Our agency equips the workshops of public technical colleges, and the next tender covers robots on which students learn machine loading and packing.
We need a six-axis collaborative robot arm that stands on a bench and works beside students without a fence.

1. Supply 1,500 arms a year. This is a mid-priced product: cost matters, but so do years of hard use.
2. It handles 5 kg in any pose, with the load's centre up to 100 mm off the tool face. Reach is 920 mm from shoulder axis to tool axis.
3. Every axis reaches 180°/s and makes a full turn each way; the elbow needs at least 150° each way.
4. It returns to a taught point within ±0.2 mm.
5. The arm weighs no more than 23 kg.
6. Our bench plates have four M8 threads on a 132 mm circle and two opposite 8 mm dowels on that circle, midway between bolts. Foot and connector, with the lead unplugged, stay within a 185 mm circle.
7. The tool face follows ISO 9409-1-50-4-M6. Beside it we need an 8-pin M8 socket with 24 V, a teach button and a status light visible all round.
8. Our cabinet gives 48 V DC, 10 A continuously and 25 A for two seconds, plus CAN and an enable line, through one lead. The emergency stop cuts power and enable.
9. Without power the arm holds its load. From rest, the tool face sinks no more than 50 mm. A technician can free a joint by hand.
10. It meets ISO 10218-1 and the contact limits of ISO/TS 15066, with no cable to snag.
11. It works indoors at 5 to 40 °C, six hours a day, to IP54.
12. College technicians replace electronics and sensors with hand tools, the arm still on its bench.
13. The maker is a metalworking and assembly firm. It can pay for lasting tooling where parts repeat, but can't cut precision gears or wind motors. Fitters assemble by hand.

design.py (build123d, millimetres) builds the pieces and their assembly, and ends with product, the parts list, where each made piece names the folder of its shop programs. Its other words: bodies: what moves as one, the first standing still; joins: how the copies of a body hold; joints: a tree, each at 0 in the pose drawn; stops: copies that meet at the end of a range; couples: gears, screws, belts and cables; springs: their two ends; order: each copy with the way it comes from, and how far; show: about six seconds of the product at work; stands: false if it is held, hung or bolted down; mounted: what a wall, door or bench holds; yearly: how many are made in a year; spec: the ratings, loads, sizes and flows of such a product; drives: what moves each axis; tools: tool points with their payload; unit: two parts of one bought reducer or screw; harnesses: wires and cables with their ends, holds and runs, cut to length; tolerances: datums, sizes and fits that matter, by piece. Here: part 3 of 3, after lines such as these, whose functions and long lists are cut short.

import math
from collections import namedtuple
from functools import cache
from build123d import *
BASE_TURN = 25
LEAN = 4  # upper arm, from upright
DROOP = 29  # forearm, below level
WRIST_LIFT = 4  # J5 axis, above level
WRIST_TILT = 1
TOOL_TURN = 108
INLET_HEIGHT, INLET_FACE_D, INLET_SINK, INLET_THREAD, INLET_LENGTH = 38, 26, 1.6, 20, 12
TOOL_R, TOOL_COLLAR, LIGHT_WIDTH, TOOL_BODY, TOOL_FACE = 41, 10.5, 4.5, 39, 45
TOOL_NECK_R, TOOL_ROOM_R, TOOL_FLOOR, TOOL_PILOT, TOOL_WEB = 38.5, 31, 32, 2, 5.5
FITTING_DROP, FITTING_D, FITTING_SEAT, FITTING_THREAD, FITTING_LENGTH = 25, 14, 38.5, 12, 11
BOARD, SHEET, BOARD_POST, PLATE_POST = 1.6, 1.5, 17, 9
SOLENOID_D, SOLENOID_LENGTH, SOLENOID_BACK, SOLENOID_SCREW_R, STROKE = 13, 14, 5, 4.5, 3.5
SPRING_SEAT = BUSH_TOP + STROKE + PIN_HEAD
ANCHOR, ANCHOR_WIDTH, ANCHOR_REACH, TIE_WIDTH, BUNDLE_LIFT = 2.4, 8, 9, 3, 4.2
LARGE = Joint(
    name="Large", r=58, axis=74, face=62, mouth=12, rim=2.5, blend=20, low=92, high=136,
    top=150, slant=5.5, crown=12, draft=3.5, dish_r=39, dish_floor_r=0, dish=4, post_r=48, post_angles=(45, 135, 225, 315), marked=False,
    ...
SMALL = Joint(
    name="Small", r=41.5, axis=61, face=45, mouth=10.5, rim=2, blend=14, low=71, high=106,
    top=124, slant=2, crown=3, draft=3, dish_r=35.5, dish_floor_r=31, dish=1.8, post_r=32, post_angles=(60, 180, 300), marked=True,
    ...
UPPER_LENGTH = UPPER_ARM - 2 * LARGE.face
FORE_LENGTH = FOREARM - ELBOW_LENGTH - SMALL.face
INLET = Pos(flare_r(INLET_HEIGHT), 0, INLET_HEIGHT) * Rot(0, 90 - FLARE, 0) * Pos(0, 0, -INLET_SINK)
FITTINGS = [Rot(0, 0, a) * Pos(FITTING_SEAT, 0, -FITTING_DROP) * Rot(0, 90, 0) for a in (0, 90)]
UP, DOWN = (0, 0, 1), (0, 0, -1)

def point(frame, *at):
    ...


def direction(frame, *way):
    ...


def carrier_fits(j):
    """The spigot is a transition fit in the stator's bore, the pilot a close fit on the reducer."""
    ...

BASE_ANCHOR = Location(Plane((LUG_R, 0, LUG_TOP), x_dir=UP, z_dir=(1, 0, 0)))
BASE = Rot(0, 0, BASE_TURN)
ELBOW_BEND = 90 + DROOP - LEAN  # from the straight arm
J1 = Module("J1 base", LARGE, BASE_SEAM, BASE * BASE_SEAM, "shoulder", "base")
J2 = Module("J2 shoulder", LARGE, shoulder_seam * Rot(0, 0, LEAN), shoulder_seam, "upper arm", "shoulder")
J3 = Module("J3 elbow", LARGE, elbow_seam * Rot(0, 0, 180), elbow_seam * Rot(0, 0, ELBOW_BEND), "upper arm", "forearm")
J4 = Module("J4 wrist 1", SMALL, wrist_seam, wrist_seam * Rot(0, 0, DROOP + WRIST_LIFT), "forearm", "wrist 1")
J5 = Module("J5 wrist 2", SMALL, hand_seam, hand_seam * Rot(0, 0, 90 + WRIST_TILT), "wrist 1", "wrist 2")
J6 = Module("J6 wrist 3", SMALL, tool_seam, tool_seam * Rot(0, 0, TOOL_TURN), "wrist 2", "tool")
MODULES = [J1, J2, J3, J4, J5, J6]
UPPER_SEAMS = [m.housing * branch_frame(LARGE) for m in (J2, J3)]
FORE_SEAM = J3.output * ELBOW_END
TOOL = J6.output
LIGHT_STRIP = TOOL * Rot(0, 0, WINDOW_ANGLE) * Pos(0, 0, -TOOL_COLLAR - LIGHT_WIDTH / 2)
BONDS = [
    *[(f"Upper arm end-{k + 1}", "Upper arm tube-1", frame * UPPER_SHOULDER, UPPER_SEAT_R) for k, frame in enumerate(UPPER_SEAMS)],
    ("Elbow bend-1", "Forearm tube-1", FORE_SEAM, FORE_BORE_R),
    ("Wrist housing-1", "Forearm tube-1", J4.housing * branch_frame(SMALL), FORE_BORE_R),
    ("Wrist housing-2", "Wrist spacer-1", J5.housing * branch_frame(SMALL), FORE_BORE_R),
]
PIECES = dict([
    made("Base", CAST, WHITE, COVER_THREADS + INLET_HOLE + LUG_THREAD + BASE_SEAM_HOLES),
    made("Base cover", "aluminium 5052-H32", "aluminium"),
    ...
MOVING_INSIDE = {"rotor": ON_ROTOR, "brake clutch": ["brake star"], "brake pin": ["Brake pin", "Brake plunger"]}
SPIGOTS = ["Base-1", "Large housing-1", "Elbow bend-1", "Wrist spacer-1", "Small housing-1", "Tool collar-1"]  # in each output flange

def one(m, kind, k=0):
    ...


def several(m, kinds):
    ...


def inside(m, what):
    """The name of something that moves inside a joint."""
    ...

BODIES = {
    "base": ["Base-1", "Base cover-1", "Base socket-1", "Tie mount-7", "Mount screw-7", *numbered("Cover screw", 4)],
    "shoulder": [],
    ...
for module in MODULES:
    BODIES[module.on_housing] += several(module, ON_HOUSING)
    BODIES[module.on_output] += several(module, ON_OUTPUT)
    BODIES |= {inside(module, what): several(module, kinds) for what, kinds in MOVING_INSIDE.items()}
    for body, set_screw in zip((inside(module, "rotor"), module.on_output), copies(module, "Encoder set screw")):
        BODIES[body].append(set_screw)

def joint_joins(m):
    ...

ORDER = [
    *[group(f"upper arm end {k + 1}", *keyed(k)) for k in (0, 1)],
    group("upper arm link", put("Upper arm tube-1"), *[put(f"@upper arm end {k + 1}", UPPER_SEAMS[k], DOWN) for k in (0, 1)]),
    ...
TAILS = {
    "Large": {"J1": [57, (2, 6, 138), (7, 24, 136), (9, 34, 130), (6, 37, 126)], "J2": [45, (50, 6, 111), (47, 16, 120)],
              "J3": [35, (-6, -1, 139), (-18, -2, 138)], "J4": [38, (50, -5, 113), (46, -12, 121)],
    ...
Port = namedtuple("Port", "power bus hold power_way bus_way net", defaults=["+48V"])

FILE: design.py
def tail(m, ref):
    length, *points = TAILS[m.size.name][ref]
    return [length, *[point(m.housing, *p) for p in points]]


def plug(board, ref, **more):
    return {"board": board, "ref": ref, **more}


def hold(by, frame):
    return {"tie" if by.startswith("Tie") else "by": by, "at": point(frame, 0, 0, 0), "along": direction(frame, *UP)}


def terminals(on, frame, pitch, by="lead"):
    """Wires that leave a bought unit along the frame's z, in a row along its y."""
    return {"on": on, "by": by, "at": point(frame, 0, 0, 0), "out": direction(frame, *UP), "row": direction(frame, 0, 1, 0), "pitch": pitch}


def drive_port(m, refs, kind, place, **more):
    plugs = [plug(one(m, "drive board"), ref, keyed="like sockets are wired in parallel, either serves") for ref in refs]
    return Port(*plugs, hold(one(m, kind), m.housing * place) | more, *[tail(m, ref) for ref in refs])


def axis_port(m):
    return drive_port(m, ("J1", "J3"), "grommet", Pos(0, 0, m.size.plate + SHEET / 2), after=one(m, "grommet"))


def branch_port(m):
    """The tie is put on while the branch is open: J3 is held off the upper arm on the trunk's slack, and J4 is not yet bonded to the forearm.
    In a small joint the 48 V go to the fuse."""
    after = "Large seam dowel-5" if m is J3 else one(m, "Mount screw" if m is J4 else m.size.cap_standoff)
    port = drive_port(m, ("J2", "J4"), "Tie mount", Pos(m.size.pad_x + BUNDLE_LIFT, 0, m.size.pad_z), after=after)
    return port._replace(net="+48V>INLET") if m.size is SMALL else port


def trunk(name, after, awg, amps, feed, load, way, **dress):
    """The power pair and the bus pair from one board to the next, and the RUN wire as far as the last drive."""
    harness = {"name": f"{name} trunk", "after": after, "ends": {}, "holds": {}, "runs": [{"via": ["feed", *way, "load"], **dress}]}
    for side, port in (("feed", feed), ("load", load)):
        harness["ends"] |= {f"{side} power": port.power, f"{side} bus": port.bus}
        harness["holds"][side] = port.hold
        harness["runs"] += [[side, *port.power_way, f"{side} power"], {"via": [side, *port.bus_way, f"{side} bus"], "cover": "twisted"}]
    cores = [("GND", "power.1", awg, "black", amps), (load.net, "power.2", awg, "red", amps), ("CANH", "bus.1", 26, "white", 0.05),
             ("CANL", "bus.2", 26, "grey", 0.05)] + [("RUN", "bus.3", 26, "orange", 0.4)] * (load is not TOOL_PORT)
    return harness | {"wires": [[net, f"feed {pin}", f"load {pin}", f"AWG{size} PTFE flex {colour}", load] for net, pin, size, colour, load in cores]}


def leads(name, after, unit, socket, way, nets, colours, awg, amps):
    return {"name": f"{name} leads", "after": after, "ends": {"unit": unit, "board": socket}, "runs": [["unit", *way, "board"]],
            "wires": [[net, f"unit.{k + 1}", f"board.{k + 1}", f"AWG{awg} PTFE {colour}", amps]
                      for k, (net, colour) in enumerate(zip(nets.split(), colours.split()))]}


def joint_leads(m):
    j, board, after = m.size, one(m, "drive board"), one(m, m.size.cap_standoff)
    awg, pitch, amps = j.leads
    stator = terminals(one(m, "stator"), m.housing * Rot(0, 0, j.lead_angle) * Pos(j.lead_r - 0.8, 0, j.stator_back), pitch)
    coil_side = m.housing * Pos(*j.pin, j.plate - PLATE_POST / 2) * Rot(0, 0, j.coil_angle) * Pos(SOLENOID_D / 2, 0, 0) * Rot(0, 90, 0)
    coil = terminals(one(m, "Brake solenoid"), coil_side, 1)
    harnesses = [leads(f"{m.name[:2]} motor", after, stator, plug(board, "J5", fitted_in_place=True), tail(m, "J5"),
                       "U V W", "blue green yellow", awg, amps),
                 leads(f"{m.name[:2]} brake", after, coil, plug(board, "J6"), tail(m, "J6"), "FUSED COIL", "red black", 26, 0.13)]
    if j.cooled:
        thermistor = terminals(one(m, "Thermistor"), m.housing * Rot(0, 0, j.lead_angle) * Pos(j.lead_r + 3, 0, j.stator_back), 0.9)
        harnesses.append(leads(f"{m.name[:2]} thermistor", after, thermistor, plug(board, "J10"), tail(m, "J10"), "WINDING GND", "white black", 28, 0.001))
    return harnesses


def along(frame, *heights):
    return [point(frame, 0, 0, z) for z in heights]


def inner_end(frame, length):
    return frame * Pos(0, 0, -length) * Rot(0, 180, 0)


BASE_PORT = Port(*[terminals("Base socket-1", inner_end(BASE * INLET, INLET_LENGTH) * Pos(x, 0, 0), 4.7, "solder") for x in (-3, 3)],
                 hold("Tie mount-7", BASE * BASE_ANCHOR * Pos(BUNDLE_LIFT, 0, 0)), [30], [30])
TOOL_PORT = Port(*[plug("Tool board-1", ref, after="Teach button-1") for ref in ("J2", "J4")],
                 hold("Small grommet-4", TOOL * Pos(0, 0, SHEET / 2 - TOOL_WEB)), [52, point(TOOL, -4, 14, -11), point(TOOL, -18, 10, -9)],
                 [26, point(TOOL, -4, -5, -13)])
HARNESSES = [
    *[harness for m in MODULES for harness in joint_leads(m)],
    trunk("Base", "@J1", 18, 10, BASE_PORT, axis_port(J1), [208, *along(J1.output, -30, 20, 110)]),
    trunk("Shoulder", "@J2", 18, 10, branch_port(J1), axis_port(J2), [175, *along(J2.output, 0, 20, 110)]),
    trunk("Upper arm", "@J3", 18, 10, branch_port(J2), branch_port(J3), [375, *along(UPPER_SEAMS[0], 10, UPPER_LENGTH - 10)], cover="twisted"),
    trunk("Forearm", "@J4", 18, 5, axis_port(J3), branch_port(J4),
          [553, *along(J3.output, 110, 20, -20), *along(FORE_SEAM, -30, FORE_LENGTH - 10)], cover="twisted"),
    trunk("Wrist", "@J5", 22, 3.5, axis_port(J4), branch_port(J5), [155, *along(J4.output, 90, 15, -20)]),
    trunk("Hand", "@hand", 22, 2, axis_port(J5), branch_port(J6), [130, *along(J5.output, 90, 15, 0)]),
    trunk("Tool", "@tool end", 22, 0.4, axis_port(J6), TOOL_PORT, [122, *along(J6.output, 90, 15)]),
    leads("Tool socket", "Tool socket-1", terminals("Tool socket-1", inner_end(TOOL * FITTINGS[0], FITTING_LENGTH), 1),
          plug("Tool board-1", "J7", fitted_in_place=True), [30, point(TOOL, 21, 0, -14)],
          "AI0 AI1 DI1 DI0 +24V DO1 DO0 GND", "white brown green yellow grey pink blue red", 28, 0.5),
    leads("Teach button", "Teach button-1", terminals("Teach button-1", inner_end(TOOL * FITTINGS[1], FITTING_LENGTH), 1),
          plug("Tool board-1", "J8"), [30, point(TOOL, 0, 21, -14)], "TEACH GND", "white black", 28, 0.001),
    leads("Light strip", "Light strip-1", terminals("Light strip-1", LIGHT_STRIP * Pos(TOOL_NECK_R, 0, -1) * Rot(0, -90, 0), 0.9),
          plug("Tool board-1", "J9"), [30, point(TOOL, 0, -29, -15.5), point(TOOL, 1, -20, -13)], "+24V RED GREEN BLUE", "black red green blue", 28, 0.05),
]


# ---------------------------------------------------------------- Axes

RATIO, SPEED, TRAVEL, ELBOW_TRAVEL = 100, 180, 360, 165
LINKS = list(BODIES)[:7]
# how far each axis stands from its zero, the arm stretched upright
FROM_ZERO = [-BASE_TURN, LEAN, ELBOW_BEND, DROOP + WRIST_LIFT, 90 + WRIST_TILT, TOOL_TURN]


def hinge(name, m, on, moves):
    return {"name": name, "type": "hinge", "on": on, "moves": moves, "at": point(m.housing, 0, 0, m.size.web_end),
            "axis": direction(m.housing, *UP)}


def inner_joints(m):
    rotor, clutch, pin = (inside(m, what) for what in MOVING_INSIDE)
    return [hinge(rotor, m, m.on_housing, rotor),
            hinge(clutch, m, rotor, clutch) | {"holds_by": [one(m, "friction lining"), one(m, "brake star")]},
            # the plunger is held in only while its coil has current
            {"name": pin, "type": "slide", "on": m.on_housing, "moves": pin, "at": point(m.housing, *m.size.pin, m.size.deck),
             "axis": direction(m.housing, *DOWN), "range": [0, STROKE], "holds_by": several(m, ["Brake solenoid", "Brake plunger"])}]


def axis_range(m, stands_at):
    travel = ELBOW_TRAVEL if m is J3 else TRAVEL
    return [-travel - stands_at, travel - stands_at]


def pose(seconds, *angles):
    return {"move": {m.name: angle for m, angle in zip(MODULES, angles)}, "seconds": seconds}


product = {
    "name": "Six-axis collaborative robot arm, 5 kg",
    "yearly": 1500,
    "pieces": PIECES,
    "bodies": BODIES,
    # The caps' screws go in dry, since threadlocker cracks PC-ABS. The other screws are set with it;
    # the seam faces, tool collar, base cover and sockets with flange sealant. Neither is listed
    "joins": [
        *[join for m in MODULES for join in joint_joins(m)],
        # the dowels, m6 in reamed holes, are drawn at their nominal size
        *[[one(m, "seam dowel"), owner, "press"] for m, owner in zip(MODULES, SPIGOTS)],
        ["Large seam dowel-4", "Large housing-2", "press"],
        ["Large seam dowel-5", "Large housing-3", "press"],
        ["Tool socket insert-1", "Tool socket-1", "press"],  # sold as one
        ["Light strip-1", "Tool flange-1", "glue"],
        ["Light ring-1", "Tool flange-1", "glue"],  # clear silicone, which seals it
        *[[f"Key pin-{k + 1}", piece, "press"] for k, (piece, *_) in enumerate(BONDS)],
        *[[piece, socket, "glue"] for piece, socket, *_ in BONDS],
    ],
    "joints": [
        *[hinge(m.name, m, LINKS[k], LINKS[k + 1]) | {"range": axis_range(m, FROM_ZERO[k])} for k, m in enumerate(MODULES)],
        *[joint for m in MODULES for joint in inner_joints(m)],
    ],
    "stops": [{"joint": inside(m, "brake pin"), "at": at, "between": several(m, pair)}
              for m in MODULES for at, pair in ((0, ["Brake plunger", "Brake solenoid"]), (STROKE, ["Brake pin", "Brake bush"]))],
    "springs": [{"copy": one(m, "Brake spring"), "from": [inside(m, "brake pin"), point(m.housing, *m.size.pin, m.size.deck + SPRING_SEAT)],
                 "to": [m.on_housing, point(m.housing, *m.size.pin, m.size.plate - SOLENOID_LENGTH)]} for m in MODULES],
    "couples": [{"follows": inside(m, "rotor"), "drive": m.name, "ratio": RATIO if m.on_output == LINKS[k] else -RATIO,
                 "between": [one(m, "wave generator"), one(m, "flexspline")], "unit": True} for k, m in enumerate(MODULES)],
    # rated: the lesser of the motor's torque after the gearing's losses and the reducer's mean torque; peak: the reducer's repeated peak
    "drives": [{"joint": m.name, "by": [one(m, "stator"), one(m, "rotor")], "rated": m.size.rated, "peak": m.size.peak,
                "speed": SPEED, "brake": True} for m in MODULES],
    "tools": [{"on": "Tool flange-1", "at": point(TOOL, 0, 0, -TOOL_FACE), "payload_kg": 5}],
    "tolerances": {f"{j.name} bearing carrier": carrier_fits(j) for j in (LARGE, SMALL)},
    "harnesses": HARNESSES,
    "order": ORDER,
    "show": [
        pose(0.9, 0, 20, -4, 12, 0, 0),
        pose(1.1, 35, -14, -38, -20, -70, -180),
        pose(1.2, 90, 8, -45, -41, 0, -370),
        pose(0.9, 90, 38, -34, 0, 0, -370),
        pose(1.1, 45, 0, -20, -24, 35, -185),
        pose(1.1, 0, 0, 0, 0, 0, 0),
    ],
    "stands": False,
    "mounted": ["Base-1"],
    "spec": {"grams": 20600, "volts": 48, "watts": 200, "ip": 54, "mates": [["Tool flange-1", "PCD 50"], ["Base-1", "PCD 132"]]},
}
